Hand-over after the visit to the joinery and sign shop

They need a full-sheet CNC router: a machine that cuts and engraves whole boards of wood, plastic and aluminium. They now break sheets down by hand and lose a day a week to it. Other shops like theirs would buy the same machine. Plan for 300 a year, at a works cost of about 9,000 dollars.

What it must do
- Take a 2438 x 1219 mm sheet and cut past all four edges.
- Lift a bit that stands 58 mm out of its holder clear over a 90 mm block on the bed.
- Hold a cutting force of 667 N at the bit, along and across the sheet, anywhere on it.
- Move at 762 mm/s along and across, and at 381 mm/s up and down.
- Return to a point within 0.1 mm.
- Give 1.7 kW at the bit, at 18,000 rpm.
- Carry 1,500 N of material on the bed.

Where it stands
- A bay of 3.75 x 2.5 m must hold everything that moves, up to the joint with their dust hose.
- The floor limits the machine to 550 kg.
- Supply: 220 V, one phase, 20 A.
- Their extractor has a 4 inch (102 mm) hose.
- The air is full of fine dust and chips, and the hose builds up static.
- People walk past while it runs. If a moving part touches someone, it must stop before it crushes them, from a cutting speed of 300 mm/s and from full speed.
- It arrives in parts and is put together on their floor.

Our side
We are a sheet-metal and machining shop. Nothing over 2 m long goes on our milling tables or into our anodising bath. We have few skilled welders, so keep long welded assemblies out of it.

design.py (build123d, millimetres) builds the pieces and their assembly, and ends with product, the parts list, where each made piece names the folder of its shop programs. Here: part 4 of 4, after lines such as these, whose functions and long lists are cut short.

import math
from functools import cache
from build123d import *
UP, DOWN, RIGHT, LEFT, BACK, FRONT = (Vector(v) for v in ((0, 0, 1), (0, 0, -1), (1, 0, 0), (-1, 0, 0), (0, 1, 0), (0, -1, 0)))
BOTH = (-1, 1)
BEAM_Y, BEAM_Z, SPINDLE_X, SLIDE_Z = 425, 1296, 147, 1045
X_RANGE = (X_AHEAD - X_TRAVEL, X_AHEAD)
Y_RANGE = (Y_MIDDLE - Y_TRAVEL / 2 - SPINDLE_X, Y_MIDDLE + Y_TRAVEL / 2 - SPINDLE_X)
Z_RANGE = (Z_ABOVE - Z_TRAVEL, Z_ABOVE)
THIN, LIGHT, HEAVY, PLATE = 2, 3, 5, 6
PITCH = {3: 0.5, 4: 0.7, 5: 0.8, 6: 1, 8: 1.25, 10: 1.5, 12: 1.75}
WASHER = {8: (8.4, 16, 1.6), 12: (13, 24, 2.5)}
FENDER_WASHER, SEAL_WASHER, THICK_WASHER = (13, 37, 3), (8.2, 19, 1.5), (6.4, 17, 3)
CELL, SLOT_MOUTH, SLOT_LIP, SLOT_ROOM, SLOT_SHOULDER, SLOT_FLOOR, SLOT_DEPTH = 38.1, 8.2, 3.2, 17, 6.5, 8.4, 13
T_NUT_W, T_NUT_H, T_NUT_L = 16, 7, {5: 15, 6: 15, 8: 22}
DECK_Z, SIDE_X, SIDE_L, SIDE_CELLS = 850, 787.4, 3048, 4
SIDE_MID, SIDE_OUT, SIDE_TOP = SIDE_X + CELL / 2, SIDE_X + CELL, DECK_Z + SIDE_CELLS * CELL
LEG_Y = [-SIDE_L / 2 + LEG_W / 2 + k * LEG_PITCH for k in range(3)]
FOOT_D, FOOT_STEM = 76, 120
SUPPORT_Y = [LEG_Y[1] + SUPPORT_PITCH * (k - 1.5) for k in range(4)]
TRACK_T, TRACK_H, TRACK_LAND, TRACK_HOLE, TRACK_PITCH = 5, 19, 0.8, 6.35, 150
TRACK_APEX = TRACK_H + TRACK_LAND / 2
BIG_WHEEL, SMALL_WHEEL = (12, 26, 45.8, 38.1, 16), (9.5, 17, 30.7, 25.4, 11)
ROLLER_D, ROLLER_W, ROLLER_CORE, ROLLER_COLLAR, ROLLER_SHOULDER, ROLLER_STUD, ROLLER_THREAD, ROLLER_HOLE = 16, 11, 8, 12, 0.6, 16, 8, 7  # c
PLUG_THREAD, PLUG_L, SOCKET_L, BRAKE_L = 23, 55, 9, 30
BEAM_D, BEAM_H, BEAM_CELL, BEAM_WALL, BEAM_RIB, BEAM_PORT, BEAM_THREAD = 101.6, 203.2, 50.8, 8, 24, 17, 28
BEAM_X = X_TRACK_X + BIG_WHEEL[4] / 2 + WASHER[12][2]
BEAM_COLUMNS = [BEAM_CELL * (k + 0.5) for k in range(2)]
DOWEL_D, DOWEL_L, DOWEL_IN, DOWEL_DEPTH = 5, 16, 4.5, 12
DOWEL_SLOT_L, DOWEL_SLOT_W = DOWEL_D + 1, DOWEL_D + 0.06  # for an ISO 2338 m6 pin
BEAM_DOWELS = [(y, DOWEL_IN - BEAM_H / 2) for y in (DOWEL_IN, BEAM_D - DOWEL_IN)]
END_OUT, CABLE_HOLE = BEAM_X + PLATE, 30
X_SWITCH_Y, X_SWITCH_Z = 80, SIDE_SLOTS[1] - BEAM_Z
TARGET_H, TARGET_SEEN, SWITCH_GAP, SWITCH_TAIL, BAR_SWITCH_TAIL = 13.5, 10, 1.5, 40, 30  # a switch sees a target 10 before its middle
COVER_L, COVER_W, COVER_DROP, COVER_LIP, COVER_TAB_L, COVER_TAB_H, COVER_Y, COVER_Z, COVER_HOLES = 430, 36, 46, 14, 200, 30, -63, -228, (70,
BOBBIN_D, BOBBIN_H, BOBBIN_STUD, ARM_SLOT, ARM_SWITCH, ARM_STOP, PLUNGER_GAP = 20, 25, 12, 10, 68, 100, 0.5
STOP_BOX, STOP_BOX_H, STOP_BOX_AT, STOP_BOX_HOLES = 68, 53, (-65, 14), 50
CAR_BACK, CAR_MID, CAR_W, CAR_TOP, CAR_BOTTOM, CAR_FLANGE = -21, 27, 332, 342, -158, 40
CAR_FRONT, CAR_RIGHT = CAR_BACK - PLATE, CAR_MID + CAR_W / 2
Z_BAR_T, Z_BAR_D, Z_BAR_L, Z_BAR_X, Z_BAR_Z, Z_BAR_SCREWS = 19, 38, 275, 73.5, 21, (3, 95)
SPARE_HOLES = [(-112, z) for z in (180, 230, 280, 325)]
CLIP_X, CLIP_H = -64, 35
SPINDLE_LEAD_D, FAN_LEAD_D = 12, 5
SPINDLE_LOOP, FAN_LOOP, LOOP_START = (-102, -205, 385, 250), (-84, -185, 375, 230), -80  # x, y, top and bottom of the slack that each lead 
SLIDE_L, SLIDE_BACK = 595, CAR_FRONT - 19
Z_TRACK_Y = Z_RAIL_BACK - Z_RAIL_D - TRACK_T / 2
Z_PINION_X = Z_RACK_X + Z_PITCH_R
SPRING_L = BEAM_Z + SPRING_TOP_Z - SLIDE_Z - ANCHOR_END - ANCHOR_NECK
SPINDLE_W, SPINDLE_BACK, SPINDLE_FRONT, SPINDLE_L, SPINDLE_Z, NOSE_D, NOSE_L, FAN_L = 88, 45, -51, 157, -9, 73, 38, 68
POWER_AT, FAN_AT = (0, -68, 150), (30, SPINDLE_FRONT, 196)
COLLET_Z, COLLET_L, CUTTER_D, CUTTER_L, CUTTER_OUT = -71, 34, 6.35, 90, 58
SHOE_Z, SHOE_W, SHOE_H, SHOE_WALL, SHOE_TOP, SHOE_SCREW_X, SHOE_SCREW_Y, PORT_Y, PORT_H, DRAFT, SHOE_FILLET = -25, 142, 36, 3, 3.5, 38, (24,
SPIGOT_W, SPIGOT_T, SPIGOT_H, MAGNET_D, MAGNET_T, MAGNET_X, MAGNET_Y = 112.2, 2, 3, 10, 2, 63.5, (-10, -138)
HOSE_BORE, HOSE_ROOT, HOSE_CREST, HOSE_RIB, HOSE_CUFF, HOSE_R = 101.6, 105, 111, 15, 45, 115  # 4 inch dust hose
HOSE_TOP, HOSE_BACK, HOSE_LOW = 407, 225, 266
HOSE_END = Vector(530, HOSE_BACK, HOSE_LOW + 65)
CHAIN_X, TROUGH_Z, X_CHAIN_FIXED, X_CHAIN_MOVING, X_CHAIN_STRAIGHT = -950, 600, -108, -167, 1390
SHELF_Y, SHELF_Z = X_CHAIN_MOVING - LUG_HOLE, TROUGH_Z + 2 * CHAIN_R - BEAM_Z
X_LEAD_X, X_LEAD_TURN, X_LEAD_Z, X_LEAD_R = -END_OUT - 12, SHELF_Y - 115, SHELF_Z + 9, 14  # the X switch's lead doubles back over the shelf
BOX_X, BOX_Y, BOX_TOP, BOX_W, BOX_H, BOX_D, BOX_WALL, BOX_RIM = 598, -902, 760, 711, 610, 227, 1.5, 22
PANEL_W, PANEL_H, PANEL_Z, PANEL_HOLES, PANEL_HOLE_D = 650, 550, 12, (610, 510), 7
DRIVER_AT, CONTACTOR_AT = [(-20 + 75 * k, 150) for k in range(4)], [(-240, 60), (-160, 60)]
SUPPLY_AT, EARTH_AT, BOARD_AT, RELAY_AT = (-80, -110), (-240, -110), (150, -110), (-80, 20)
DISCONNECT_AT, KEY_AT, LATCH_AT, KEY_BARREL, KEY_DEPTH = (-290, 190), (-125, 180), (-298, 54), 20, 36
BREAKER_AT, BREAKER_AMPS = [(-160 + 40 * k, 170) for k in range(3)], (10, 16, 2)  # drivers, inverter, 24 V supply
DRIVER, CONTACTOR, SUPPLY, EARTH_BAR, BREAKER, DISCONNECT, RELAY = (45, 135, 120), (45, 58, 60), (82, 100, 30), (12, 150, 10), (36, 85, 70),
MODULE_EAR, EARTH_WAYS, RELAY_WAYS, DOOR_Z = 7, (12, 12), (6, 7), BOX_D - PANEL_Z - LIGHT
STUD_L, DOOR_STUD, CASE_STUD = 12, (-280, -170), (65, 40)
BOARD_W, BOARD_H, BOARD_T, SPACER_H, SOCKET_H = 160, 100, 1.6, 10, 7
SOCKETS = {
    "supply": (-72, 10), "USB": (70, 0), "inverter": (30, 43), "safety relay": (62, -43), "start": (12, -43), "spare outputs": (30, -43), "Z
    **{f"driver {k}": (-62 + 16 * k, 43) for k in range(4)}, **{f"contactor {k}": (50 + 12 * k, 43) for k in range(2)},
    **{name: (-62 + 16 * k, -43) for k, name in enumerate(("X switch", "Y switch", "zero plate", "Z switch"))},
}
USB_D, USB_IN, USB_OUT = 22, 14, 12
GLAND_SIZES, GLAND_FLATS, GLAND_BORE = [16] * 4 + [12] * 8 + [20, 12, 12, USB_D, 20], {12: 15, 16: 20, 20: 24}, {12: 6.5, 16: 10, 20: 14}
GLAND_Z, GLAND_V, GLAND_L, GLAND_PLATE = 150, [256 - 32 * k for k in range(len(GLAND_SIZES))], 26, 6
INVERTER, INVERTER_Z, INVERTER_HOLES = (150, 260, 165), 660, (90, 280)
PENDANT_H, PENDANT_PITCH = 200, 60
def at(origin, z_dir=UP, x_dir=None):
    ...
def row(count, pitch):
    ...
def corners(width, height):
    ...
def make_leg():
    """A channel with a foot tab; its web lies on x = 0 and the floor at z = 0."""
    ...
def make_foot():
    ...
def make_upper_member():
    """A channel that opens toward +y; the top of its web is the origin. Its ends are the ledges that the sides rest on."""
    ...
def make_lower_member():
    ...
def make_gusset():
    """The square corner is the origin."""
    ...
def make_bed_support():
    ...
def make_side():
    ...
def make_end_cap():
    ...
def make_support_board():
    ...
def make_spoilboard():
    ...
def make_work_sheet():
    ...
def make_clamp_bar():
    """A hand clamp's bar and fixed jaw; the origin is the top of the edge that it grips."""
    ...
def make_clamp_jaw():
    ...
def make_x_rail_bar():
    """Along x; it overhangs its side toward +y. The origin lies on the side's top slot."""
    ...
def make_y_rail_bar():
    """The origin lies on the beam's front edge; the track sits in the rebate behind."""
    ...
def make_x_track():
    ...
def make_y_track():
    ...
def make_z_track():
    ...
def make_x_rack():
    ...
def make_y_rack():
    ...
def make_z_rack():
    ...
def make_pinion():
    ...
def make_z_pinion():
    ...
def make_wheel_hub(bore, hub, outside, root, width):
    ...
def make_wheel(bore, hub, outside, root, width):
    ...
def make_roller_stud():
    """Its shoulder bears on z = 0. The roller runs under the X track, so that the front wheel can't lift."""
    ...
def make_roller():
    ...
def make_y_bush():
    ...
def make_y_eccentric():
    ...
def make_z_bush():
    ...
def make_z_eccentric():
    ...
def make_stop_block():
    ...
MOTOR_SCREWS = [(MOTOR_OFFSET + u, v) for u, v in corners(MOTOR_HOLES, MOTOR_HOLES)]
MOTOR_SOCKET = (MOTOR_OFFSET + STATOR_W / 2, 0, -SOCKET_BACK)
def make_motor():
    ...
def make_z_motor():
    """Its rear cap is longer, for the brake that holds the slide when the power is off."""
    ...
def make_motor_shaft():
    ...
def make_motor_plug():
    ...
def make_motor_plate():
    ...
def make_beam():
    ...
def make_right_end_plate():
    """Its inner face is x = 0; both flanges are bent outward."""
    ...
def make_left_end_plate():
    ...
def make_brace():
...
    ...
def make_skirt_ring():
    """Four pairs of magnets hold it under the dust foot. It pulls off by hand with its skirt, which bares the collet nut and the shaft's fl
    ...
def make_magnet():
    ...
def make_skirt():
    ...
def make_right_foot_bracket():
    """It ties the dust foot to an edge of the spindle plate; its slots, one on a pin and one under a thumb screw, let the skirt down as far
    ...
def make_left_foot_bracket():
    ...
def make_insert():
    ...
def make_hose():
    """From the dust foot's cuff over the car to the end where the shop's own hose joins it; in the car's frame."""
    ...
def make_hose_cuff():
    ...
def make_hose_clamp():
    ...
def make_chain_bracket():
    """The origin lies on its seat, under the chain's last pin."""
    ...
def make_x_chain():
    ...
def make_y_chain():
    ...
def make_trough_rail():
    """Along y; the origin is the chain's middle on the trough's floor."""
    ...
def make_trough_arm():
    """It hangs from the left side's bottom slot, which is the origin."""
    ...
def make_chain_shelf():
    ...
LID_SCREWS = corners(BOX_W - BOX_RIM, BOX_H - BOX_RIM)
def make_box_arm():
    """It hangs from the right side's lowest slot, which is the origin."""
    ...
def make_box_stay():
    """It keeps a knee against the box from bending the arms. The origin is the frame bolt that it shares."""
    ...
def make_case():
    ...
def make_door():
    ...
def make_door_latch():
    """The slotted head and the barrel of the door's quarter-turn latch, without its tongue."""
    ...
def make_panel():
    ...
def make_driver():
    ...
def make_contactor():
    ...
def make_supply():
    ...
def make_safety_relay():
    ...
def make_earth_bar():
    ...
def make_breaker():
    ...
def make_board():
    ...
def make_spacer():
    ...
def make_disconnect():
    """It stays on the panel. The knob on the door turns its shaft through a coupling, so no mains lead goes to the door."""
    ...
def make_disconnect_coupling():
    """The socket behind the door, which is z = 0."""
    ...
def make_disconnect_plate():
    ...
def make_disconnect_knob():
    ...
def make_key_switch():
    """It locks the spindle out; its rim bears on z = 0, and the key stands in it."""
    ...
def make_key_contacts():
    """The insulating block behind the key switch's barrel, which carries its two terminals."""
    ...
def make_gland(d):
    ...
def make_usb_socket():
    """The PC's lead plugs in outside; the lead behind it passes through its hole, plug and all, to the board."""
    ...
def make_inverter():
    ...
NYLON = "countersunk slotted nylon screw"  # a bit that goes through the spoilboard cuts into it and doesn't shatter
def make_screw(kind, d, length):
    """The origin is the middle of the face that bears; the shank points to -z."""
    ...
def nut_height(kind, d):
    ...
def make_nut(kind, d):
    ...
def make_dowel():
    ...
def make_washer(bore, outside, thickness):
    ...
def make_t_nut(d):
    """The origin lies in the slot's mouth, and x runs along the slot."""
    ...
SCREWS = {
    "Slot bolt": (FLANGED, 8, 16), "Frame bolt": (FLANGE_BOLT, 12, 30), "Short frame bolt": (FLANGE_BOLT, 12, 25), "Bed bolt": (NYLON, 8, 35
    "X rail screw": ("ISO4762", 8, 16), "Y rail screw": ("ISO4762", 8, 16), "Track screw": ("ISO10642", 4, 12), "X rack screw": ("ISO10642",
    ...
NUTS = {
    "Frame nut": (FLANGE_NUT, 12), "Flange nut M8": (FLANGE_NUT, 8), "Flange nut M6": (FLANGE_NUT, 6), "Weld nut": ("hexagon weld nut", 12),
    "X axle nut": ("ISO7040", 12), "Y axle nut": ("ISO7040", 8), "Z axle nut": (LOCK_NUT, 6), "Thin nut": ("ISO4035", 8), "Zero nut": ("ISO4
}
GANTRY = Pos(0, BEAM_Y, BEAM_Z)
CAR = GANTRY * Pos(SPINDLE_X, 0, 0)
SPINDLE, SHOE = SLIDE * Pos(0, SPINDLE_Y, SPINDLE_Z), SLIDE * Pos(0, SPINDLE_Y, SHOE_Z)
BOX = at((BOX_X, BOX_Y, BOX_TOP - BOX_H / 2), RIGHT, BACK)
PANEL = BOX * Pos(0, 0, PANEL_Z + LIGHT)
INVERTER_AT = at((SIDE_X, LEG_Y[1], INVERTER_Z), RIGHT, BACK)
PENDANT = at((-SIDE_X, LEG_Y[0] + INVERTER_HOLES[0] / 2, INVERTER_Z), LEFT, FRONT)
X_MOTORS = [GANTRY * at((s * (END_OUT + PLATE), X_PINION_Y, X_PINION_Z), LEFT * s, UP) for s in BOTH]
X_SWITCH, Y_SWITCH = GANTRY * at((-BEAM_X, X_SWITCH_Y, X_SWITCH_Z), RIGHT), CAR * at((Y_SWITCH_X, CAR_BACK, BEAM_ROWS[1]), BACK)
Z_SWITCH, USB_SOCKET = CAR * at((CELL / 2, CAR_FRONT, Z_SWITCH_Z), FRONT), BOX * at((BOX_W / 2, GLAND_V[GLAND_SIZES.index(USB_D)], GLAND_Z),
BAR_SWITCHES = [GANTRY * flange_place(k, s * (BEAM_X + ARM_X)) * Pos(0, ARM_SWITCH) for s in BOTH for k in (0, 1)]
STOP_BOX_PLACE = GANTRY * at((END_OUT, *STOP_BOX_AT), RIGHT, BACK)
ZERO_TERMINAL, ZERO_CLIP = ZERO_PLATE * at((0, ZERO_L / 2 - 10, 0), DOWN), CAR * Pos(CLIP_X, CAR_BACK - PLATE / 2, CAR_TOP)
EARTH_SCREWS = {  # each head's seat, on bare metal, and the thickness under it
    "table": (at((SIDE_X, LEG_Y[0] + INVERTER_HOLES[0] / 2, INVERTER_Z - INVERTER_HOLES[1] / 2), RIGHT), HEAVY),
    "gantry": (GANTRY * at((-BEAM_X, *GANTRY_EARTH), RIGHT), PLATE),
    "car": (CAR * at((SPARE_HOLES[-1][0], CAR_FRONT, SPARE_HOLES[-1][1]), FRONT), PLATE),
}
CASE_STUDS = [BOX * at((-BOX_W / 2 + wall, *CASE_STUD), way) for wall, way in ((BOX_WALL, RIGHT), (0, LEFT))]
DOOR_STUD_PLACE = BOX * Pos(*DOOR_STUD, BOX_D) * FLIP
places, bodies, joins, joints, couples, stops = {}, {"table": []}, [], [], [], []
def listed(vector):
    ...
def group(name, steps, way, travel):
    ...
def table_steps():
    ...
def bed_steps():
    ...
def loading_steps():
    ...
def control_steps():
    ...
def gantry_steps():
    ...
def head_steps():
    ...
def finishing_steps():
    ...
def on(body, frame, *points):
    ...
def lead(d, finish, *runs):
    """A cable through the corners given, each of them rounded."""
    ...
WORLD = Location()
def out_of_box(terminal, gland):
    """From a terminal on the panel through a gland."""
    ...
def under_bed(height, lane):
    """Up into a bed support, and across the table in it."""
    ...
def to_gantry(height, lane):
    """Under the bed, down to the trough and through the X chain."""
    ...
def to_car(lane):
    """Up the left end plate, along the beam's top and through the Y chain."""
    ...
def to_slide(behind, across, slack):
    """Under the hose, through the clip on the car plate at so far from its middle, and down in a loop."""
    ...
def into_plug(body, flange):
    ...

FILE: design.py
def cable_runs():
    black, grey, orange, green = "black rubber", "grey plastic", "#f07a3c plastic", "green plastic"
    height = lambda gland: BOX_TOP - BOX_H / 2 + GLAND_V[gland]
    driver = lambda k, v=-30: (DRIVER_AT[k][0] + 10, DRIVER_AT[k][1] + v, DRIVER[2])
    socket = lambda name: (BOARD_AT[0] + SOCKETS[name][0], BOARD_AT[1] + SOCKETS[name][1], SPACER_H + BOARD_T + SOCKET_H)
    contactor = lambda k, u, s: (CONTACTOR_AT[k][0] + u, CONTACTOR_AT[k][1] + 21 * s, CONTACTOR[2])
    supply = lambda u: (SUPPLY_AT[0] + u, SUPPLY_AT[1] + 42, SUPPLY[2])
    relay = lambda k, s: (RELAY_AT[0] + row(*RELAY_WAYS)[k], RELAY_AT[1] + 28 * s, RELAY[2])
    trunk = lambda terminal, gland, lane: out_of_box(terminal, gland) + to_gantry(height(gland), lane)
    link = lambda d, finish, a, b, z=165: lead(d, finish, on("table", PANEL, a, (*a[:2], z), (*b[:2], z), b))
    rise = lambda lane, z: on("gantry", GANTRY, (CHAIN_X + lane[0], SHELF_Y - 75 - lane[1], z))
    tail = lambda k: on("gantry", BAR_SWITCHES[k], (0, 0, -BAR_SWITCH_TAIL - 40), (0, 0, -BAR_SWITCH_TAIL))
    through_beam = lambda v: on("gantry", GANTRY, (-END_OUT - 60, BEAM_D / 2 + v, 0), (END_OUT + 60, BEAM_D / 2 + v, 0))
    down_from_chain = lambda lane, z: on("car", CAR, (78 - lane[1], BEAM_D / 2 + lane[0], z))
    inverter = lambda u, drop: on("table", INVERTER_AT, (u, -INVERTER[1] / 2 - drop, 80), (u, -INVERTER[1] / 2, 80))
    to_inverter = lambda gland, u: on("table", WORLD, (BOX_X + GLAND_Z, -440, height(gland)), (SIDE_X + 80, -330, height(gland))) + inverter(u, INVERTER_Z - INVERTER[1] / 2 - height(gland))
    disconnect = lambda u, s: (DISCONNECT_AT[0] + u, DISCONNECT_AT[1] + 22 * s, DISCONNECT[2])
    breaker = lambda k, s: (BREAKER_AT[k][0] - 9, BREAKER_AT[k][1] + 32 * s, BREAKER[2])
    earth = lambda k: (EARTH_AT[0], EARTH_AT[1] - row(*EARTH_WAYS)[k], EARTH_BAR[2])
    stud = lambda place, reach=30: on("table", place, (0, 0, STUD_L + reach), (0, 0, STUD_L))
    bond = lambda body, reach=40: on(body, EARTH_SCREWS[body][0], (0, 0, -SCREWS["Long screw"][2] - reach), (0, 0, -SCREWS["Long screw"][2]))
    key_pin = lambda u: (KEY_AT[0] + u, KEY_AT[1], DOOR_Z + THIN - KEY_DEPTH)
    hose_wire = HOSE_END + (Vector(400, HOSE_BACK, HOSE_LOW) - HOSE_END).normalized() * 38 + FRONT * (HOSE_ROOT / 2)  # where the hose's wire coil comes out, on its plain end
    hanger_screw = Vector(CAR_RIGHT + HEAVY + 3.3, *HANGER_BOLTS[1])  # the top of its head; the lug under it is left out
    spindle, x_left, x_right, y_motor, z_motor = ((a, 3) for a in (0, -20, -11, 11, 20))
    gantry_earth, x_switch, stop_loop, y_switch, zero, fan, car_earth, z_switch, z_switch_on_beam, pendant = ((a, -8.5) for a in (-18, -12, -6, 0, 6, 12, -6, 18, -12, -24))
    cables = [
        lead(8, black, trunk(driver(0), 0, x_left), rise(x_left, -160), into_plug("gantry", X_MOTORS[0])),
        lead(8, black, trunk(driver(1), 1, x_right), rise(x_right, -250), through_beam(-5), into_plug("gantry", X_MOTORS[1])),
        lead(8, black, trunk(driver(2), 2, y_motor), to_car(y_motor), down_from_chain(y_motor, 310), on("car", CAR, (CAR_RIGHT + 10, 15, 180), (CAR_RIGHT + 10, -85, 175), (CAR_RIGHT - 9, -125, 110), (CAR_RIGHT - 9, -177, -136)), into_plug("car", CAR * Y_MOTOR)),
        lead(8, black, trunk(driver(3), 3, z_motor), to_car(z_motor), down_from_chain(z_motor, 310), on("car", CAR, (Z_PINION_X + 146, 129, 290)), into_plug("car", CAR * Z_MOTOR)),
        lead(SPINDLE_LEAD_D, orange, inverter(-40, 90)[::-1], on("table", WORLD, (BOX_X + GLAND_Z + 120, SUPPORT_Y[1], 440)), to_gantry(440, spindle), to_car(spindle), down_from_chain(spindle, 285),
             to_slide((-30, 50, 285), -FAN_LEAD_D / 2, SPINDLE_LOOP), on("slide", SPINDLE * Pos(POWER_AT), (0, 0, 190), (0, 0, 94))),
        lead(4.5, grey, trunk(socket("X switch"), 4, x_switch), on("gantry", GANTRY, *[(x, X_LEAD_TURN, X_LEAD_Z) for x in (CHAIN_X + x_switch[0], X_LEAD_X)], (X_LEAD_X, 0, X_LEAD_Z)),
             on("gantry", GANTRY, (-BEAM_X - SWITCH_TAIL - X_LEAD_R, X_SWITCH_Y / 2, X_SWITCH_Z)), on("gantry", X_SWITCH, (0, 0, -SWITCH_TAIL - X_LEAD_R), (0, 0, X_LEAD_R - SWITCH_TAIL))),
        lead(5, black, trunk(relay(4, -1), 5, stop_loop), rise(stop_loop, -230), on("gantry", GANTRY, (-END_OUT - 70, -170, -170)), tail(0)),
        lead(4.5, grey, trunk(socket("Y switch"), 6, y_switch), to_car(y_switch), down_from_chain(y_switch, 300), on("car", CAR, (-115, 50, 300), (-115, 30, 365), (-115, -95, 365)), on("car", Y_SWITCH, (0, 0, -SWITCH_TAIL - 34), (0, 0, -SWITCH_TAIL))),
        lead(4.5, grey, trunk(socket("Z switch"), 10, z_switch), rise(z_switch, -250), to_car(z_switch_on_beam)[1:], down_from_chain(z_switch_on_beam, 280),
             on("car", CAR, (-124, 40, 280), (-124, 30, 358), (-124, -78, 358), (-124, -78, -176), (-124, 20, -176), (CELL / 2, 58, -176)), on("car", Z_SWITCH, (0, 0, -SWITCH_TAIL - 45), (0, 0, -SWITCH_TAIL))),
        lead(6, black, out_of_box(relay(5, -1), 11), under_bed(height(11), pendant), on("table", WORLD, (-SIDE_MID - 8, SUPPORT_Y[1] + pendant[0], 760), (-SIDE_MID - 8, LEG_Y[0] + 220, 760)),
             on("table", PENDANT, (-110, -PENDANT_H / 2 - 80, 27), (0, -PENDANT_H / 2 - 80, 27), (0, -PENDANT_H / 2, 27))),
        lead(4, black, trunk(socket("zero plate"), 7, zero), to_car(zero), down_from_chain(zero, 355), on("car", CAR, (72, -70, 365)), on("car", ZERO_TERMINAL, (0, 0, -45), (0, 0, -SCREWS["Zero screw"][2]))),
        lead(FAN_LEAD_D, grey, trunk(supply(20), 8, fan), to_car(fan), down_from_chain(fan, 290), to_slide((-25, 30, 290), SPINDLE_LEAD_D / 2, FAN_LOOP), on("slide", SPINDLE * at(FAN_AT, FRONT, RIGHT), (0, 130, 17), (0, 33, 17))),
        lead(5, black, tail(0)[::-1], tail(1)),
        lead(5, black, tail(1)[::-1], on("gantry", GANTRY, (-END_OUT - 60, 80, -45)), through_beam(6), on("gantry", GANTRY, (END_OUT + 60, 80, -45)), tail(3)),
        lead(5, black, tail(3)[::-1], on("gantry", STOP_BOX_PLACE, (15, -STOP_BOX / 2 - 40, 27), (15, -STOP_BOX / 2, 27))),
        lead(5, black, on("gantry", STOP_BOX_PLACE, (-15, -STOP_BOX / 2, 27), (-15, -STOP_BOX / 2 - 75, 27)), tail(2)),
        lead(12, black, out_of_box(contactor(1, 5, -1), 12), to_inverter(12, 40)),
        lead(5, grey, out_of_box(socket("inverter"), 14), to_inverter(14, 0)),
        lead(4.5, grey, out_of_box(socket("USB"), 15)[:-1], on("table", USB_SOCKET, (0, 0, -USB_IN))),
        lead(4.5, grey, on("table", USB_SOCKET, (0, 0, USB_OUT)), on("table", WORLD, (BOX_X + GLAND_Z, -460, height(15)), (BOX_X + GLAND_Z + 40, -460, 120))),
        lead(12, black, on("table", PANEL, disconnect(-15, 1), (*disconnect(-15, 1)[:2], 150), (-305, 60, 120), (-305, -235, 120), (150, GLAND_V[16], GLAND_Z - PANEL_Z - LIGHT)), on("table", BOX, (BOX_W / 2 + GLAND_L, GLAND_V[16], GLAND_Z)),
             on("table", WORLD, (BOX_X + GLAND_Z, -420, height(16)), (BOX_X + GLAND_Z + 40, -420, 60))),
        *[link(6, black, disconnect(15 * k - 15, -1), breaker(k, -1), 112) for k in range(3)],
        *[link(6, black, breaker(k, 1), contactor(k, -5, 1), 125) for k in (0, 1)],
        *[link(5, black, contactor(0, -15 + 10 * k, -1), driver(k, 42)) for k in range(4)],
        *[link(4, grey, socket(f"driver {k}"), driver(k, 6)) for k in range(4)],
        link(5, black, breaker(2, 1), supply(-20), 130),
        link(4, "red plastic", supply(10), socket("supply")),
        link(4, "red plastic", supply(10), relay(0, -1), 145),
        link(5, grey, relay(2, -1), socket("safety relay")),
        link(3, grey, relay(3, -1), socket("start")),
        link(3, "blue plastic", socket("Z brake"), driver(3, -18)),
        *[link(3, "blue plastic", a, b, 140) for a, b in ((relay(0, 1), contactor(1, 5, 1)), (contactor(1, -15, 1), contactor(0, 5, 1)), (contactor(0, -15, 1), relay(1, 1)))],
        link(3, "blue plastic", socket("contactor 0"), contactor(0, 15, 1)),
        *[lead(3, "blue plastic", on("table", PANEL, end, (*end[:2], 140), (*key[:2], 140), key)) for end, key in ((socket("contactor 1"), key_pin(2)), (contactor(1, 15, 1), key_pin(-2)))],
        link(4, green, disconnect(15, 1), earth(0), 140),
        *[link(3, green, driver(k, -42), earth(1 + k), 150) for k in range(4)],
        link(3, green, supply(0), earth(5), 70),
        lead(4, green, on("table", PANEL, earth(6), (*earth(6)[:2], 70)), stud(CASE_STUDS[0])),
        lead(4, green, stud(CASE_STUDS[1])[::-1], on("table", WORLD, (BOX_X + CASE_STUD[1], *listed(EARTH_SCREWS["table"][0].position)[1:])), bond("table")),
        lead(4, green, on("table", PANEL, earth(7), (*earth(7)[:2], 90), (-130, -200, 130)), stud(DOOR_STUD_PLACE, 45)),
        lead(4, green, out_of_box(earth(8), 13), to_inverter(13, 20)),
        lead(4, green, trunk(earth(9), 9, gantry_earth), rise(gantry_earth, -230), bond("gantry", 55)),
        lead(4, green, bond("gantry", 55)[::-1], to_car(car_earth)[1:], down_from_chain(car_earth, SPARE_HOLES[-1][1]), bond("car", 58)),
        lead(3, black, bond("car", 25)[::-1], on("car", ZERO_CLIP, (-36, 34, CLIP_H + 22), (0, 0, CLIP_H + 22), (0, 0, CLIP_H))),
        lead(4, green, on("car", CAR, hose_wire, hose_wire + FRONT * 32, (240, hose_wire.Y - 32, hanger_screw.Z), (240, hanger_screw.Y, hanger_screw.Z), hanger_screw)),
    ]
    return cables

def thread(male, d, start, end, pitch=None):
    return {"male": male, "d": d, "pitch": pitch or PITCH[d], "from": list(start), "to": list(end)}


def bought_screw(kind, d, length):
    finish, material = ("light grey plastic", "PA6") if kind == NYLON else ("zinc steel", "steel")
    return {"bought": f"{kind} M{d}x{length}", **({} if kind[:3] == "ISO" else {"finish": finish, "material": material, "threads": [thread(True, d, (0, 0, 0), (0, 0, -length))]})}


def bought_nut(kind, d):
    fine = "x1" if (kind, d) == NUTS["Switch nut"] else ""
    return {"bought": f"{kind} M{d}{fine}", **({} if kind[:3] == "ISO" else {"finish": "zinc steel", "material": "steel", "threads": [thread(False, d, (0, 0, 0), (0, 0, nut_height(kind, d)))]})}


def made(name, material, finish, **more):
    return {name: {"folder": name.lower().replace(" ", "_"), "material": material, "finish": finish, **more}}


def unit(bought, finish, material, grams, *threads):
    return {"bought": bought, "finish": finish, "material": material, "grams": grams, **({"threads": list(threads)} if threads else {})}


if __name__ == "__main__":
    order = table_steps() + control_steps() + bed_steps() + group("gantry", gantry_steps() + head_steps(), BACK, 1450) + finishing_steps() + loading_steps()
    assembly = Compound(children=[
        *[p * make_leg() for p in places["Leg"]],  # Leg
        *[p * make_foot() for p in places["Foot"]],  # Foot
        *[p * make_lower_member() for p in places["Lower member"]],  # Lower member
        *[p * make_gusset() for p in places["Gusset"]],  # Gusset
        *[p * make_upper_member() for p in places["Upper member"]],  # Upper member
        *[p * make_side() for p in places["Side"]],  # Side
        *[p * make_end_cap() for p in places["End cap"]],  # End cap
        *[p * make_bed_support() for p in places["Bed support"]],  # Bed support
        *[p * make_support_board() for p in places["Support board"]],  # Support board
        *[p * make_spoilboard() for p in places["Spoilboard"]],  # Spoilboard
        *[p * make_work_sheet() for p in places["Work sheet"]],  # Work sheet
        *[p * make_clamp_bar() for p in places["Clamp bar"]],  # Clamp bar
        *[p * make_clamp_jaw() for p in places["Clamp jaw"]],  # Clamp jaw
        *[p * make_x_rail_bar() for p in places["X rail bar"]],  # X rail bar
        *[p * make_x_track() for p in places["X track"]],  # X track
        *[p * make_x_rack() for p in places["X rack"]],  # X rack
        *[p * make_stop_block() for p in places["Stop block"]],  # Stop block
        *[p * make_trough_arm() for p in places["Trough arm"]],  # Trough arm
        *[p * make_trough_rail() for p in places["Trough rail"]],  # Trough rail
        *[p * make_x_chain() for p in places["X chain"]],  # X chain
        *[p * make_box_arm() for p in places["Box arm"]],  # Box arm
        *[p * make_box_stay() for p in places["Box stay"]],  # Box stay
        *[p * make_case() for p in places["Case"]],  # Case
        *[p * make_door() for p in places["Door"]],  # Door
        *[p * make_door_latch() for p in places["Door latch"]],  # Door latch
        *[p * make_gland(12) for p in places["Gland M12"]],  # Gland M12
        *[p * make_gland(16) for p in places["Gland M16"]],  # Gland M16
        *[p * make_gland(20) for p in places["Gland M20"]],  # Gland M20
        *[p * make_usb_socket() for p in places["USB socket"]],  # USB socket
        *[p * make_panel() for p in places["Panel"]],  # Panel
        *[p * make_driver() for p in places["Driver"]],  # Driver
        *[p * make_contactor() for p in places["Contactor"]],  # Contactor
        *[p * make_safety_relay() for p in places["Safety relay"]],  # Safety relay
        *[p * make_supply() for p in places["Supply"]],  # Supply
        *[p * make_earth_bar() for p in places["Earth bar"]],  # Earth bar
        *[p * make_spacer() for p in places["Spacer"]],  # Spacer
        *[p * make_board() for p in places["Control board"]],  # Control board
        *[p * make_disconnect() for p in places["Disconnect"]],  # Disconnect
        *[p * make_disconnect_coupling() for p in places["Disconnect coupling"]],  # Disconnect coupling
        *[p * make_breaker() for p in places["Breaker C10"]],  # Breaker C10
        *[p * make_breaker() for p in places["Breaker C16"]],  # Breaker C16
        *[p * make_breaker() for p in places["Breaker C2"]],  # Breaker C2
        *[p * make_disconnect_plate() for p in places["Disconnect plate"]],  # Disconnect plate
        *[p * make_disconnect_knob() for p in places["Disconnect knob"]],  # Disconnect knob
        *[p * make_key_switch() for p in places["Key switch"]],  # Key switch
        *[p * make_key_contacts() for p in places["Key contacts"]],  # Key contacts
        *[p * make_inverter() for p in places["Inverter"]],  # Inverter
        *[p * make_pendant() for p in places["Pendant"]],  # Pendant
        *[p * make_stop_button() for p in places["Pendant stop"]],  # Pendant stop
        *[p * make_push_button() for p in places["Reset button"]],  # Reset button
        *[p * make_push_button() for p in places["Start button"]],  # Start button
        *[p * make_beam() for p in places["Beam"]],  # Beam
        *[p * make_dowel() for p in places["Dowel"]],  # Dowel
        *[p * make_y_rail_bar() for p in places["Y rail bar"]],  # Y rail bar
        *[p * make_y_track() for p in places["Y track"]],  # Y track
        *[p * make_y_rack() for p in places["Y rack"]],  # Y rack
        *[p * make_left_end_plate() for p in places["Left end plate"]],  # Left end plate
        *[p * make_right_end_plate() for p in places["Right end plate"]],  # Right end plate
        *[p * make_brace() for p in places["Brace"]],  # Brace
        *[p * make_wheel_cover() for p in places["Wheel cover"]],  # Wheel cover
        *[p * make_wheel_guard() for p in places["Wheel guard"]],  # Wheel guard
        *[p * make_chain_shelf() for p in places["Chain shelf"]],  # Chain shelf
        *[p * make_grommet() for p in places["Grommet"]],  # Grommet
        *[p * make_cable_tie() for p in places["Cable tie"]],  # Cable tie
        *[p * make_stop_arm() for p in places["Stop arm"]],  # Stop arm
        *[p * make_bobbin() for p in places["Bobbin"]],  # Bobbin
        *[p * make_bar_plug() for p in places["Bar plug"]],  # Bar plug
        *[p * make_front_bar() for p in places["Front bar"]],  # Front bar
        *[p * make_rear_bar() for p in places["Rear bar"]],  # Rear bar
        *[p * make_bar_switch() for p in places["Bar switch"]],  # Bar switch
        *[p * make_proximity_switch() for p in places["Proximity switch"]],  # Proximity switch
        *[p * make_stop_box() for p in places["Stop box"]],  # Stop box
        *[p * make_stop_button() for p in places["Stop button"]],  # Stop button
        *[p * make_y_chain() for p in places["Y chain"]],  # Y chain
        *[p * make_chain_bracket() for p in places["Chain bracket"]],  # Chain bracket
        *[p * make_motor() for p in places["Motor"]],  # Motor
        *[p * make_motor_shaft() for p in places["Motor shaft"]],  # Motor shaft
        *[p * make_z_motor() for p in places["Z motor"]],  # Z motor
        *[p * make_motor_shaft() for p in places["Z motor shaft"]],  # Z motor shaft
        *[p * make_motor_plug() for p in places["Motor plug"]],  # Motor plug
        *[p * make_motor_plate() for p in places["Motor plate"]],  # Motor plate
        *[p * make_pinion() for p in places["Pinion"]],  # Pinion
        *[p * make_z_pinion() for p in places["Z pinion"]],  # Z pinion
        *[p * make_car_plate() for p in places["Car plate"]],  # Car plate
        *[p * make_edge_trim() for p in places["Edge trim"]],  # Edge trim
        *[p * make_cable_clip() for p in places["Cable clip"]],  # Cable clip
        *[p * make_y_bush() for p in places["Y bush"]],  # Y bush
        *[p * make_y_eccentric() for p in places["Y eccentric"]],  # Y eccentric
        *[p * make_z_wheel_bar() for p in places["Z wheel bar"]],  # Z wheel bar
        *[p * make_z_bush() for p in places["Z bush"]],  # Z bush
        *[p * make_z_eccentric() for p in places["Z eccentric"]],  # Z eccentric
        *[p * make_anchor() for p in places["Spring anchor"]],  # Spring anchor
        *[p * make_spring() for p in places["Spring"]],  # Spring
        *[p * make_chain_post() for p in places["Chain post"]],  # Chain post
        *[p * make_hose_hanger() for p in places["Hose hanger"]],  # Hose hanger
        *[p * make_plate_holder() for p in places["Plate holder"]],  # Plate holder
        *[p * make_plate_rest() for p in places["Plate rest"]],  # Plate rest
        *[p * make_zero_plate() for p in places["Zero plate"]],  # Zero plate
        *[p * make_zero_clip() for p in places["Zero clip"]],  # Zero clip
        *[p * make_slide() for p in places["Slide"]],  # Slide
        *[p * make_hose_saddle() for p in places["Hose saddle"]],  # Hose saddle
        *[p * make_z_rail_bar() for p in places["Z rail bar"]],  # Z rail bar
        *[p * make_z_track() for p in places["Z track"]],  # Z track
        *[p * make_z_rack() for p in places["Z rack"]],  # Z rack
        *[p * make_stop_sleeve() for p in places["Stop sleeve"]],  # Stop sleeve
        *[p * make_spindle_plate() for p in places["Spindle plate"]],  # Spindle plate
        *[p * make_spindle_body() for p in places["Spindle body"]],  # Spindle body
        *[p * make_spindle_fan() for p in places["Spindle fan"]],  # Spindle fan
        *[p * make_spindle_shaft() for p in places["Spindle shaft"]],  # Spindle shaft
        *[p * make_collet() for p in places["Collet"]],  # Collet
        *[p * make_collet_nut() for p in places["Collet nut"]],  # Collet nut
        *[p * make_cutter() for p in places["Cutter"]],  # Cutter
        *[p * make_power_plug() for p in places["Power plug"]],  # Power plug
        *[p * make_fan_plug() for p in places["Fan plug"]],  # Fan plug
        *[p * make_dust_foot() for p in places["Dust foot"]],  # Dust foot
        *[p * make_skirt_ring() for p in places["Skirt ring"]],  # Skirt ring
        *[p * make_magnet() for p in places["Magnet"]],  # Magnet
        *[p * make_skirt() for p in places["Skirt"]],  # Skirt
        *[p * make_insert() for p in places["Insert"]],  # Insert
        *[p * make_left_foot_bracket() for p in places["Left foot bracket"]],  # Left foot bracket
        *[p * make_right_foot_bracket() for p in places["Right foot bracket"]],  # Right foot bracket
        *[p * make_hose() for p in places["Hose"]],  # Hose
        *[p * make_hose_cuff() for p in places["Hose cuff"]],  # Hose cuff
        *[p * make_hose_clamp() for p in places["Hose clamp"]],  # Hose clamp
        *[p * make_wheel(*BIG_WHEEL) for p in places["V-wheel"]],  # V-wheel
        *[p * make_wheel_hub(*BIG_WHEEL) for p in places["V-wheel hub"]],  # V-wheel hub
        *[p * make_wheel(*SMALL_WHEEL) for p in places["Small V-wheel"]],  # Small V-wheel
        *[p * make_wheel_hub(*SMALL_WHEEL) for p in places["Small V-wheel hub"]],  # Small V-wheel hub
        *[p * make_roller_stud() for p in places["Hold-down stud"]],  # Hold-down stud
        *[p * make_roller() for p in places["Hold-down roller"]],  # Hold-down roller
        *[p * make_screw(*SCREWS["Slot bolt"]) for p in places["Slot bolt"]],  # Slot bolt
        *[p * make_screw(*SCREWS["Frame bolt"]) for p in places["Frame bolt"]],  # Frame bolt
        *[p * make_screw(*SCREWS["Short frame bolt"]) for p in places["Short frame bolt"]],  # Short frame bolt
        *[p * make_screw(*SCREWS["Bed bolt"]) for p in places["Bed bolt"]],  # Bed bolt
        *[p * make_screw(*SCREWS["X rail screw"]) for p in places["X rail screw"]],  # X rail screw
        *[p * make_screw(*SCREWS["Y rail screw"]) for p in places["Y rail screw"]],  # Y rail screw
        *[p * make_screw(*SCREWS["Track screw"]) for p in places["Track screw"]],  # Track screw
        *[p * make_screw(*SCREWS["X rack screw"]) for p in places["X rack screw"]],  # X rack screw
        *[p * make_screw(*SCREWS["Stop screw"]) for p in places["Stop screw"]],  # Stop screw
        *[p * make_screw(*SCREWS["X target"]) for p in places["X target"]],  # X target
        *[p * make_screw(*SCREWS["Y target"]) for p in places["Y target"]],  # Y target
        *[p * make_screw(*SCREWS["Z target"]) for p in places["Z target"]],  # Z target
        *[p * make_screw(*SCREWS["Beam screw"]) for p in places["Beam screw"]],  # Beam screw
        *[p * make_screw(*SCREWS["Brace bolt"]) for p in places["Brace bolt"]],  # Brace bolt
        *[p * make_screw(*SCREWS["Y rack screw"]) for p in places["Y rack screw"]],  # Y rack screw
        *[p * make_screw(*SCREWS["X axle"]) for p in places["X axle"]],  # X axle
        *[p * make_screw(*SCREWS["Y axle"]) for p in places["Y axle"]],  # Y axle
        *[p * make_screw(*SCREWS["Z axle"]) for p in places["Z axle"]],  # Z axle
        *[p * make_screw(*SCREWS["Bar stop"]) for p in places["Bar stop"]],  # Bar stop
        *[p * make_screw(*SCREWS["Bar screw"]) for p in places["Bar screw"]],  # Bar screw
        *[p * make_screw(*SCREWS["Zero screw"]) for p in places["Zero screw"]],  # Zero screw
        *[p * make_screw(*SCREWS["Short screw"]) for p in places["Short screw"]],  # Short screw
        *[p * make_screw(*SCREWS["Mount screw"]) for p in places["Mount screw"]],  # Mount screw
        *[p * make_screw(*SCREWS["Long screw"]) for p in places["Long screw"]],  # Long screw
        *[p * make_screw(*SCREWS["Motor screw"]) for p in places["Motor screw"]],  # Motor screw
        *[p * make_screw(*SCREWS["Set screw"]) for p in places["Set screw"]],  # Set screw
        *[p * make_screw(*SCREWS["Wheel bar screw"]) for p in places["Wheel bar screw"]],  # Wheel bar screw
        *[p * make_screw(*SCREWS["Z rail screw"]) for p in places["Z rail screw"]],  # Z rail screw
        *[p * make_screw(*SCREWS["Z rack screw"]) for p in places["Z rack screw"]],  # Z rack screw
        *[p * make_screw(*SCREWS["Plate bolt"]) for p in places["Plate bolt"]],  # Plate bolt
        *[p * make_screw(*SCREWS["Spindle screw"]) for p in places["Spindle screw"]],  # Spindle screw
        *[p * make_screw(*SCREWS["Yoke screw"]) for p in places["Yoke screw"]],  # Yoke screw
        *[p * make_screw(*SCREWS["Yoke pin"]) for p in places["Yoke pin"]],  # Yoke pin
        *[p * make_screw(*SCREWS["Saddle screw"]) for p in places["Saddle screw"]],  # Saddle screw
        *[p * make_screw(*SCREWS["Foot screw"]) for p in places["Foot screw"]],  # Foot screw
        *[p * make_screw(*SCREWS["Stop box screw"]) for p in places["Stop box screw"]],  # Stop box screw
        *[p * make_screw(*SCREWS["Small screw"]) for p in places["Small screw"]],  # Small screw
        *[p * make_screw(*SCREWS["Board screw"]) for p in places["Board screw"]],  # Board screw
        *[p * make_nut(*NUTS["Frame nut"]) for p in places["Frame nut"]],  # Frame nut
        *[p * make_nut(*NUTS["Flange nut M8"]) for p in places["Flange nut M8"]],  # Flange nut M8
        *[p * make_nut(*NUTS["Flange nut M6"]) for p in places["Flange nut M6"]],  # Flange nut M6
        *[p * make_nut(*NUTS["Weld nut"]) for p in places["Weld nut"]],  # Weld nut
        *[p * make_nut(*NUTS["Foot nut"]) for p in places["Foot nut"]],  # Foot nut
        *[p * make_nut(*NUTS["X axle nut"]) for p in places["X axle nut"]],  # X axle nut
        *[p * make_nut(*NUTS["Y axle nut"]) for p in places["Y axle nut"]],  # Y axle nut
        *[p * make_nut(*NUTS["Z axle nut"]) for p in places["Z axle nut"]],  # Z axle nut
        *[p * make_nut(*NUTS["Thin nut"]) for p in places["Thin nut"]],  # Thin nut
        *[p * make_nut(*NUTS["Zero nut"]) for p in places["Zero nut"]],  # Zero nut
        *[p * make_nut(*NUTS["Switch nut"]) for p in places["Switch nut"]],  # Switch nut
        *[p * make_t_nut(5) for p in places["T-nut M5"]],  # T-nut M5
        *[p * make_t_nut(6) for p in places["T-nut M6"]],  # T-nut M6
        *[p * make_t_nut(8) for p in places["T-nut M8"]],  # T-nut M8
        *[p * make_washer(*WASHER[8]) for p in places["Washer M8"]],  # Washer M8
        *[p * make_washer(*WASHER[12]) for p in places["Washer M12"]],  # Washer M12
        *[p * make_washer(*FENDER_WASHER) for p in places["Fender washer"]],  # Fender washer
        *[p * make_washer(*SEAL_WASHER) for p in places["Seal washer"]],  # Seal washer
        *[p * make_washer(*THICK_WASHER) for p in places["Thick washer"]],  # Thick washer
    ])

    STEEL, EXTRUDED, BILLET = "mild steel S235", "aluminium 6063-T6", "aluminium 6061-T6"
    BLUE, YELLOW, SILVER = "#1d2260 paint", "#f0cf1e paint", "aluminium"
    MOTOR = "closed-loop stepper gear motor 90 mm, 7.2:1 gearbox, 9 N m rated, 12.7 N m peak, 400 rpm, 4 A, with resolver"
    BRAKE_MOTOR = MOTOR + " and 24 V 6 W power-off brake, 9 N m at the output"
    SPINDLE_UNIT = "spindle motor 220 V 300 Hz 1.7 kW 7.5 A 18000 rpm ER25, with 24 V 4 W fan"
    BIG, SMALL = "V-groove wheel bearing W3, double row, sealed", "V-groove wheel bearing W2, double row, sealed"
    CLAMP = "one-hand bar clamp 100 mm"
    FOLLOWER, COVER = "cam follower KR 16, cylindrical, sealed", "enclosure cover 711 x 610, with gasket, latch and earth stud"
    STATION = "pendant with emergency stop button (2 NC contacts 24 V), reset button and start button"
    CHAIN, ISOLATOR, STOP = "cable chain 66 x 35, radius 143, with end brackets", "main disconnect switch 32 A, base mounted, with earth terminal and shaft", "emergency stop button, 2 NC contacts 24 V, twist release, in its box"
    pieces = {
        **{k: v for name in ("Leg", "Upper member", "Lower member", "Gusset", "Bed support", "Trough arm", "Trough rail", "Box arm", "Box stay", "Right end plate", "Left end plate", "Brace",
                             "Wheel cover", "Wheel guard", "Chain shelf", "Car plate", "Chain post", "Hose hanger", "Motor plate") for k, v in made(name, STEEL, BLUE).items()},
        **{k: v for name in ("Front bar", "Rear bar", "Stop arm") for k, v in made(name, STEEL, YELLOW).items()},
        **{k: v for name in ("Side", "Beam", "Slide", "Y rail bar") for k, v in made(name, EXTRUDED, SILVER).items()},
        **{k: v for name in ("X rail bar", "Z rail bar", "Z wheel bar", "Stop block", "Spindle plate") for k, v in made(name, BILLET, SILVER).items()},
        **{k: v for name in ("X track", "Y track", "Z track", "X rack", "Y rack", "Z rack") for k, v in made(name, "steel C45", "steel").items()},
        **made("Pinion", "steel C45", "blackened steel"), **made("Z pinion", "steel C45", "blackened steel"),
        **{k: v for name in ("Y bush", "Y eccentric", "Z bush", "Z eccentric", "Stop sleeve", "Bar plug") for k, v in made(name, "free-cutting steel 11SMnPb30", "zinc steel").items()},
        **made("Panel", STEEL, "zinc steel"), **made("Left foot bracket", STEEL, "zinc steel"), **made("Right foot bracket", STEEL, "zinc steel"),
        **made("Zero plate", "aluminium 5052-H32", SILVER),
        **made("Plate holder", "PVC", "light grey plastic"), **made("Plate rest", "PVC", "light grey plastic"), **made("Hose saddle", "PA12", "black plastic"),
        **made("Dust foot", "ABS", "#e2c224 plastic"), **made("Skirt ring", "ABS", "#e2c224 plastic"),
        **made("Support board", "plywood", "plywood"), **made("Spoilboard", "MDF", "mahogany"),
        **made("Spring", "spring steel", "steel"), **made("Control board", "FR4", "green plastic"),
        "Work sheet": {**unit("plywood sheet, 12 thick", "#b08672 paint", "plywood", 22000), "prop": True},
        "Foot": unit("levelling foot M12 x 120, pad 76", "dark grey paint", "steel", 380, thread(True, 12, (0, 0, 31), (0, 0, FOOT_STEM))),
        "End cap": unit("end cap for 1530 profile", "black plastic", "PA6", 14),
        "Clamp bar": unit(CLAMP, "black plastic", "steel", 190), "Clamp jaw": unit(CLAMP, "#d9a91c plastic", "PA6-GF30", 90),
        "V-wheel": unit(BIG, "steel", "bearing steel 100Cr6", 95), "V-wheel hub": unit(BIG, "steel", "bearing steel 100Cr6", 40),
        "Small V-wheel": unit(SMALL, "steel", "bearing steel 100Cr6", 28), "Small V-wheel hub": unit(SMALL, "steel", "bearing steel 100Cr6", 11),
        "Hold-down stud": unit(FOLLOWER, "steel", "bearing steel 100Cr6", 9, thread(True, 6, (0, 0, ROLLER_THREAD - ROLLER_STUD), (0, 0, -ROLLER_STUD))), "Hold-down roller": unit(FOLLOWER, "steel", "bearing steel 100Cr6", 10),
        **{name: unit(bought, "black paint", "steel", grams, *[thread(False, 6, (u, v, 0), (u, v, -14)) for u, v in MOTOR_SCREWS], thread(True, PLUG_THREAD, MOTOR_SOCKET, Vector(MOTOR_SOCKET) + RIGHT * SOCKET_L, 1))
           for name, bought, grams in (("Motor", MOTOR, 2900), ("Z motor", BRAKE_MOTOR, 3500))},
        "Motor shaft": unit(MOTOR, "steel", "steel", 55), "Z motor shaft": unit(BRAKE_MOTOR, "steel", "steel", 55),
        "Motor plug": unit("keyed hybrid motor plug M23, 630 V 8 A, leading earth pin, screened signal insert", "black paint", "zinc", 90, thread(False, PLUG_THREAD, (0, 0, 1), (0, 0, SOCKET_L), 1)),
        "Proximity switch": unit("inductive proximity switch M12, 24 V, NPN, 4 mm", "nickel", "brass", 30, thread(True, 12, (0, 0, 0), (0, 0, -32), 1)),
        "Bar switch": unit("long-stroke plunger limit switch M12, 2 NC contacts 24 V, 1 mm to open, 20 mm in all", "nickel", "brass", 30, thread(True, 12, (0, 0, 0), (0, 0, -22), 1)),
        "Bobbin": unit("rubber bobbin mount 20 x 25, two M6 studs, 60 N/mm, 9 N/mm in shear", "black rubber", "rubber", 22, thread(True, 6, (0, 0, 0), (0, 0, -BOBBIN_STUD)), thread(True, 6, (0, 0, BOBBIN_H), (0, 0, BOBBIN_H + BOBBIN_STUD))),
        "Stop box": unit(STOP, "yellow plastic", "PC", 150, *[thread(False, 4, (0, v, 0), (0, v, 12)) for v in row(2, STOP_BOX_HOLES)]), "Stop button": unit(STOP, "red plastic", "PC", 30),
        "Pendant": unit(STATION, "yellow plastic", "PC", 380), "Pendant stop": unit(STATION, "red plastic", "PC", 30),
        "Reset button": unit(STATION, "blue plastic", "PC", 20), "Start button": unit(STATION, "green plastic", "PC", 20),
        "Edge trim": unit("self-adhesive edge trim for a 6 mm panel", "black rubber", "rubber", 7),
        "Grommet": unit("cable grommet 30 mm, for a 6 mm panel", "black rubber", "rubber", 3), "Cable tie": unit("cable tie 8 mm, with self-adhesive base", "black plastic", "PA6", 4),
        "Cable clip": unit("edge clip for a 6 mm panel, with cable tie", "black plastic", "PA6", 3),
        "Zero clip": unit("crocodile clip 45 mm", "nickel", "steel", 6),
        "Spring anchor": unit("spring anchor post M5, with retaining head", "zinc steel", "steel", 4, thread(True, 5, (0, 0, 0), (0, 0, -PLATE))),
        "Spindle body": unit(SPINDLE_UNIT, SILVER, "aluminium", 4700, *[thread(False, 8, (x, SPINDLE_BACK, z), (x, SPINDLE_BACK - 16, z)) for x, z in SPINDLE_SCREWS]),
        "Spindle fan": unit(SPINDLE_UNIT, "black paint", "aluminium", 500),
        "Spindle shaft": unit(SPINDLE_UNIT, "steel", "steel", 1300, thread(True, 32, (0, 0, COLLET_Z + 6), (0, 0, COLLET_Z + 20), 1.5)),
        "Collet": unit("spring collet ER25, 6.35", "steel", "spring steel", 70), "Collet nut": unit("collet nut ER25", "blackened steel", "steel", 100, thread(False, 32, (0, 0, 4), (0, 0, 20), 1.5)),
        "Cutter": unit("router bit 6.35 x 90, two flutes", "steel", "steel", 20),
        "Power plug": unit("keyed industrial plug, 3 pole and earth, 10 A, with latch", "grey paint", "zinc", 90), "Fan plug": unit("valve plug EN 175301-803 A", "black plastic", "PA6", 25),
        "Skirt": unit("flexible strip brush 40 mm", "black plastic", "PA6", 60), "Insert": {"bought": "INSERT M5x8"},
        "Magnet": {"bought": f"MAGNET {MAGNET_D}x{MAGNET_T}"}, "Dowel": {"bought": f"ISO2338 {DOWEL_D}x{DOWEL_L}"},
        **{name: {**unit("ribbed dust hose 4 inch, with wire coil for earthing, and cuff", "#b48a74 plastic", "TPU", grams), "flexible": True} for name, grams in (("Hose", 900), ("Hose cuff", 35))},
        "Hose clamp": unit("worm drive hose clip 100-120", "stainless steel", "stainless steel 304", 40),
        "X chain": unit(CHAIN, "black plastic", "PA6-GF30", 1500), "Y chain": unit(CHAIN, "black plastic", "PA6-GF30", 950), "Chain bracket": unit(CHAIN, "black plastic", "PA6-GF30", 15),
        "Case": unit("steel enclosure 711 x 610 x 227, IP54, with gland plate and earth stud", "stainless steel", "stainless steel 304", 13000,
                     *[thread(False, 6, (u, v, top), (u, v, top - 10.5)) for points, top in ((corners(*PANEL_HOLES), PANEL_Z), (LID_SCREWS, BOX_D)) for u, v in points],
                     thread(True, 6, (-BOX_W / 2, *CASE_STUD), (-BOX_W / 2 - STUD_L, *CASE_STUD)), thread(True, 6, (BOX_WALL - BOX_W / 2, *CASE_STUD), (BOX_WALL - BOX_W / 2 + STUD_L, *CASE_STUD)),
                     *[thread(False, d, (BOX_W / 2, v, GLAND_Z), (BOX_W / 2 - GLAND_PLATE, v, GLAND_Z), 1.5) for d, v in zip(GLAND_SIZES, GLAND_V)]),
        "Door": unit(COVER, "stainless steel", "stainless steel 304", 6000, thread(True, 6, (*DOOR_STUD, 0), (*DOOR_STUD, -STUD_L))), "Door latch": unit(COVER, "black paint", "zinc", 50),
        **{f"Gland M{d}": unit(f"cable gland M{d} with strain relief", "grey plastic", "PA6", grams, thread(True, d, (0, 0, 0), (0, 0, -9), 1.5)) for d, grams in ((12, 4), (16, 7), (20, 10))},
        "USB socket": unit("USB-B bulkhead socket M22, IP67, with a lead to a USB-B plug", "black plastic", "PA6", 25, thread(True, USB_D, (0, 0, 0), (0, 0, -USB_IN), 1.5)),
        "Driver": unit("closed-loop stepper driver 220 V, 5 A peak, step and direction inputs", "light grey plastic", "PC", 800),
        "Contactor": unit("contactor 3 pole 20 A, with NC mirror contact, coil 24 V 3 W", "light grey plastic", "PA6", 220),
        "Safety relay": unit("safety relay 24 V 4 W, two channels, monitored reset, instant and 0.3 s delayed contacts 3 A", "yellow plastic", "PA6", 350),
        "Supply": unit("power supply 220 V to 24 V 2.2 A, fused", SILVER, "aluminium", 230), "Earth bar": unit("earth terminal bar, 12 ways", "brass", "brass", 130),
        **{f"Breaker C{amps}": unit(f"circuit breaker 2 pole C{amps}, 220 V {amps} A, with panel clips", "light grey plastic", "PA6", 220) for amps in BREAKER_AMPS},
        "Spacer": unit("hexagon spacer M3 x 10, male-female", "brass", "brass", 2, thread(True, 3, (0, 0, 0), (0, 0, -5)), thread(False, 3, (0, 0, SPACER_H), (0, 0, SPACER_H - 6.5))),
        "Disconnect": unit(ISOLATOR, "black plastic", "PA6", 240), "Disconnect coupling": unit("shaft coupling for a door handle", "black plastic", "PA6", 20, thread(True, 22, (0, 0, 0), (0, 0, 10), 1)),
        "Disconnect plate": unit("door handle for main disconnect", "yellow plastic", "PC", 30, thread(False, 22, (0, 0, 0), (0, 0, 8), 1)), "Disconnect knob": unit("door handle for main disconnect", "red plastic", "PC", 20),
        "Key switch": unit("key switch M12, 24 V 1 A", "nickel", "brass", 30, thread(True, 12, (0, 0, 0), (0, 0, -KEY_BARREL), 1)), "Key contacts": unit("key switch M12, 24 V 1 A", "black plastic", "PA6", 3),
        "Inverter": unit("spindle inverter 220 V 2.2 kW 11 A, with overload protection, braking resistor and ramp-down on power loss", "light grey plastic", "PC", 3200),
        "Fender washer": unit("washer ISO 7093 M12", "zinc steel", "steel", 22), "Seal washer": unit("bonded sealing washer M8, NBR", "zinc steel", "steel", 2), **{f"Washer M{d}": {"bought": f"ISO7089 M{d}"} for d in WASHER},
        "Thick washer": unit("washer DIN 7349 M6", "zinc steel", "steel", 5),
        **{f"T-nut M{d}": unit(f"T-slot nut M{d}, 15 series, with spring ball", "zinc steel", "steel", 15, thread(False, d, (0, 0, -SLOT_LIP), (0, 0, -SLOT_LIP - T_NUT_H))) for d in (5, 6, 8)},
        **{name: bought_screw(*size) for name, size in SCREWS.items()}, **{name: bought_nut(*size) for name, size in NUTS.items()},
    }
    tip = (SPINDLE * Pos(0, 0, COLLET_Z - CUTTER_OUT)).position
    spring_ends = lambda p: {"from": ["slide", listed(p.position)], "to": ["car", listed(p.position + UP * SPRING_L)]}
    (hole_y, dowel_z), (slot_y, _) = BEAM_DOWELS
    slot_flanks = lambda s: [listed(Vector(s * PLATE / 2, slot_y, dowel_z + z)) for z in row(2, DOWEL_SLOT_W)]

    product = {
        "name": "Full-sheet CNC router",
        "yearly": 300,
        "pieces": pieces,
        "bodies": bodies,
        "joins": joins,
        # The ranges are the controller's. A switch trips just outside each end, and the pinion meets its stop an overrun further on. X takes the bit 20 past the bed's front edge.
        "joints": [
            {"name": "X", "type": "slide", "on": "table", "moves": "gantry", "at": [0, BEAM_Y + COVER_Y, SIDE_TOP + TRACK_APEX], "axis": [0, 1, 0], "range": list(X_RANGE)},
            {"name": "Y", "type": "slide", "on": "gantry", "moves": "car", "at": [SPINDLE_X + CAR_MID, BEAM_Y - TRACK_T / 2, BEAM_Z], "axis": [1, 0, 0], "range": list(Y_RANGE)},
            {"name": "Z", "type": "slide", "on": "car", "moves": "slide", "at": [SPINDLE_X, BEAM_Y + SLIDE_BACK + Z_TRACK_Y, BEAM_Z + Z_BAR_Z], "axis": [0, 0, 1], "range": list(Z_RANGE)},
            {"name": "spindle", "type": "hinge", "on": "slide", "moves": "spindle", "at": listed(SPINDLE.position), "axis": [0, 0, -1]},
            *joints,
        ],
        "couples": couples,
        "stops": stops,

        "drives": [
            {"joint": "X", "by": ["Motor-2", "Motor shaft-2"], "rated": 667, "peak": 940, "speed": 762, "brake": False},
            {"joint": "Y", "by": ["Motor-1", "Motor shaft-1"], "rated": 470, "peak": 667, "speed": 762, "brake": False},
            {"joint": "Z", "by": ["Z motor-1", "Z motor shaft-1"], "rated": 565, "peak": 800, "speed": 381, "brake": True},
            {"joint": "spindle", "by": ["Spindle body-1", "Spindle shaft-1"], "rated": 0.9, "peak": 1.2, "speed": 108000, "brake": False},
        ],
        "tools": [{"on": "Cutter-1", "at": listed(tip), "payload_kg": 7}],
        "springs": [{"copy": f"Spring-{k + 1}", **spring_ends(p)} for k, p in enumerate(places["Spring"])],
        "slings": [["X chain-1", "table", "gantry"], ["Y chain-1", "gantry", "car"], ["Hose-1", "car", "slide"]],
        # Mains 220 V, from a 20 A fuse on the wall: gland -> disconnect -> three breakers.
        # C10 -> contactor 1 -> four drivers (5 A peak to each motor); C16 -> contactor 2 -> inverter (11 A) -> spindle (7.5 A) by the orange cable; C2 -> 24 V supply.
        # 24 V 2.2 A, with its 0 V earthed: control board, safety relay, contactor coils, Z brake, proximity switches and spindle fan. 5 V 0.3 A on the board: logic and step lines.
        # Earth: mains lead -> bar -> drivers, supply, inverter, and a stud each on case, door, table, gantry and car. Motors and spindle are earthed by a core of their cables, and the hose's wire coil by a lead to a hanger screw in the car plate.
        # Each motor and its resolver has one hybrid cable from its own driver: left X, right X (through the beam), Y and Z. Z's also carries its brake, which an output of the board lifts.
        # The X, Y and Z switches, the zero plate and the start button go to inputs of the board; the clip earths the bit. The board talks to the PC over USB.
        # The board starts the inverter and sets its speed, and feeds only while the inverter's contact reports "at speed, no fault"; the key switch cuts the spindle alone.
        # Both stop buttons and the four bar switches lie in series in both channels of the safety relay, which also watches the mirror contacts of the two contactors.
        # Its instant contact shuts off the step lines, so that the drivers brake the axes (X in 9 mm from cutting speed, 44 from rapid), and drops contactor 2; the inverter then brakes the spindle into its resistor.
        # Its delayed contact drops contactor 1 and the Z brake. Nothing starts again until the pendant's reset button is pressed.
        # The sealed box sheds its 115 W or so through its walls, about 17 K over the room.
        "cables": cable_runs(),
        "order": order,
        "show": [
            {"move": {"Z": 70, "spindle": 720}, "seconds": 0.7},
            {"move": {"X": -1300, "Y": -550, "spindle": 2160}, "seconds": 1.8},
            {"move": {"Z": -6.5, "spindle": 2880}, "seconds": 0.6},
            {"move": {"Y": 200, "spindle": 4320}, "seconds": 1.3, "steady": True},
            {"move": {"X": -600, "spindle": 5760}, "seconds": 1.2, "steady": True},
            {"move": {"Z": 70, "spindle": 6480}, "seconds": 0.6},
        ],
        # An end plate is measured from what locates it: its inner face, its dowel hole and its dowel slot.
        "tolerances": {name: {"datums": [[0, BEAM_COLUMNS[0], 0], [s * PLATE / 2, hole_y, dowel_z], slot_flanks(s)[0]], "features": [{"at": p, "place": 0.02} for p in slot_flanks(s)]}
                       for s, name in zip(BOTH, ("Left end plate", "Right end plate"))},
        "carries": [{"on": ["Work sheet-1"], "newtons": 1500}],
        "spec": {
            "size": [SIDE_L, 2007, 1702], "grams": 465000, "volts": 220, "watts": 4400,
            "loads": [{"on": "Spindle body-1", "newtons": 667, "way": [0, 1, 0], "at": listed(tip)}],
            "flows": [{"of": "air", "in": listed((SHOE * Pos(0, PORT_Y, -SHOE_H)).position), "out": listed((CAR * Pos(HOSE_END + LEFT * HOSE_RIB)).position), "bore": 90}],
        },
    }
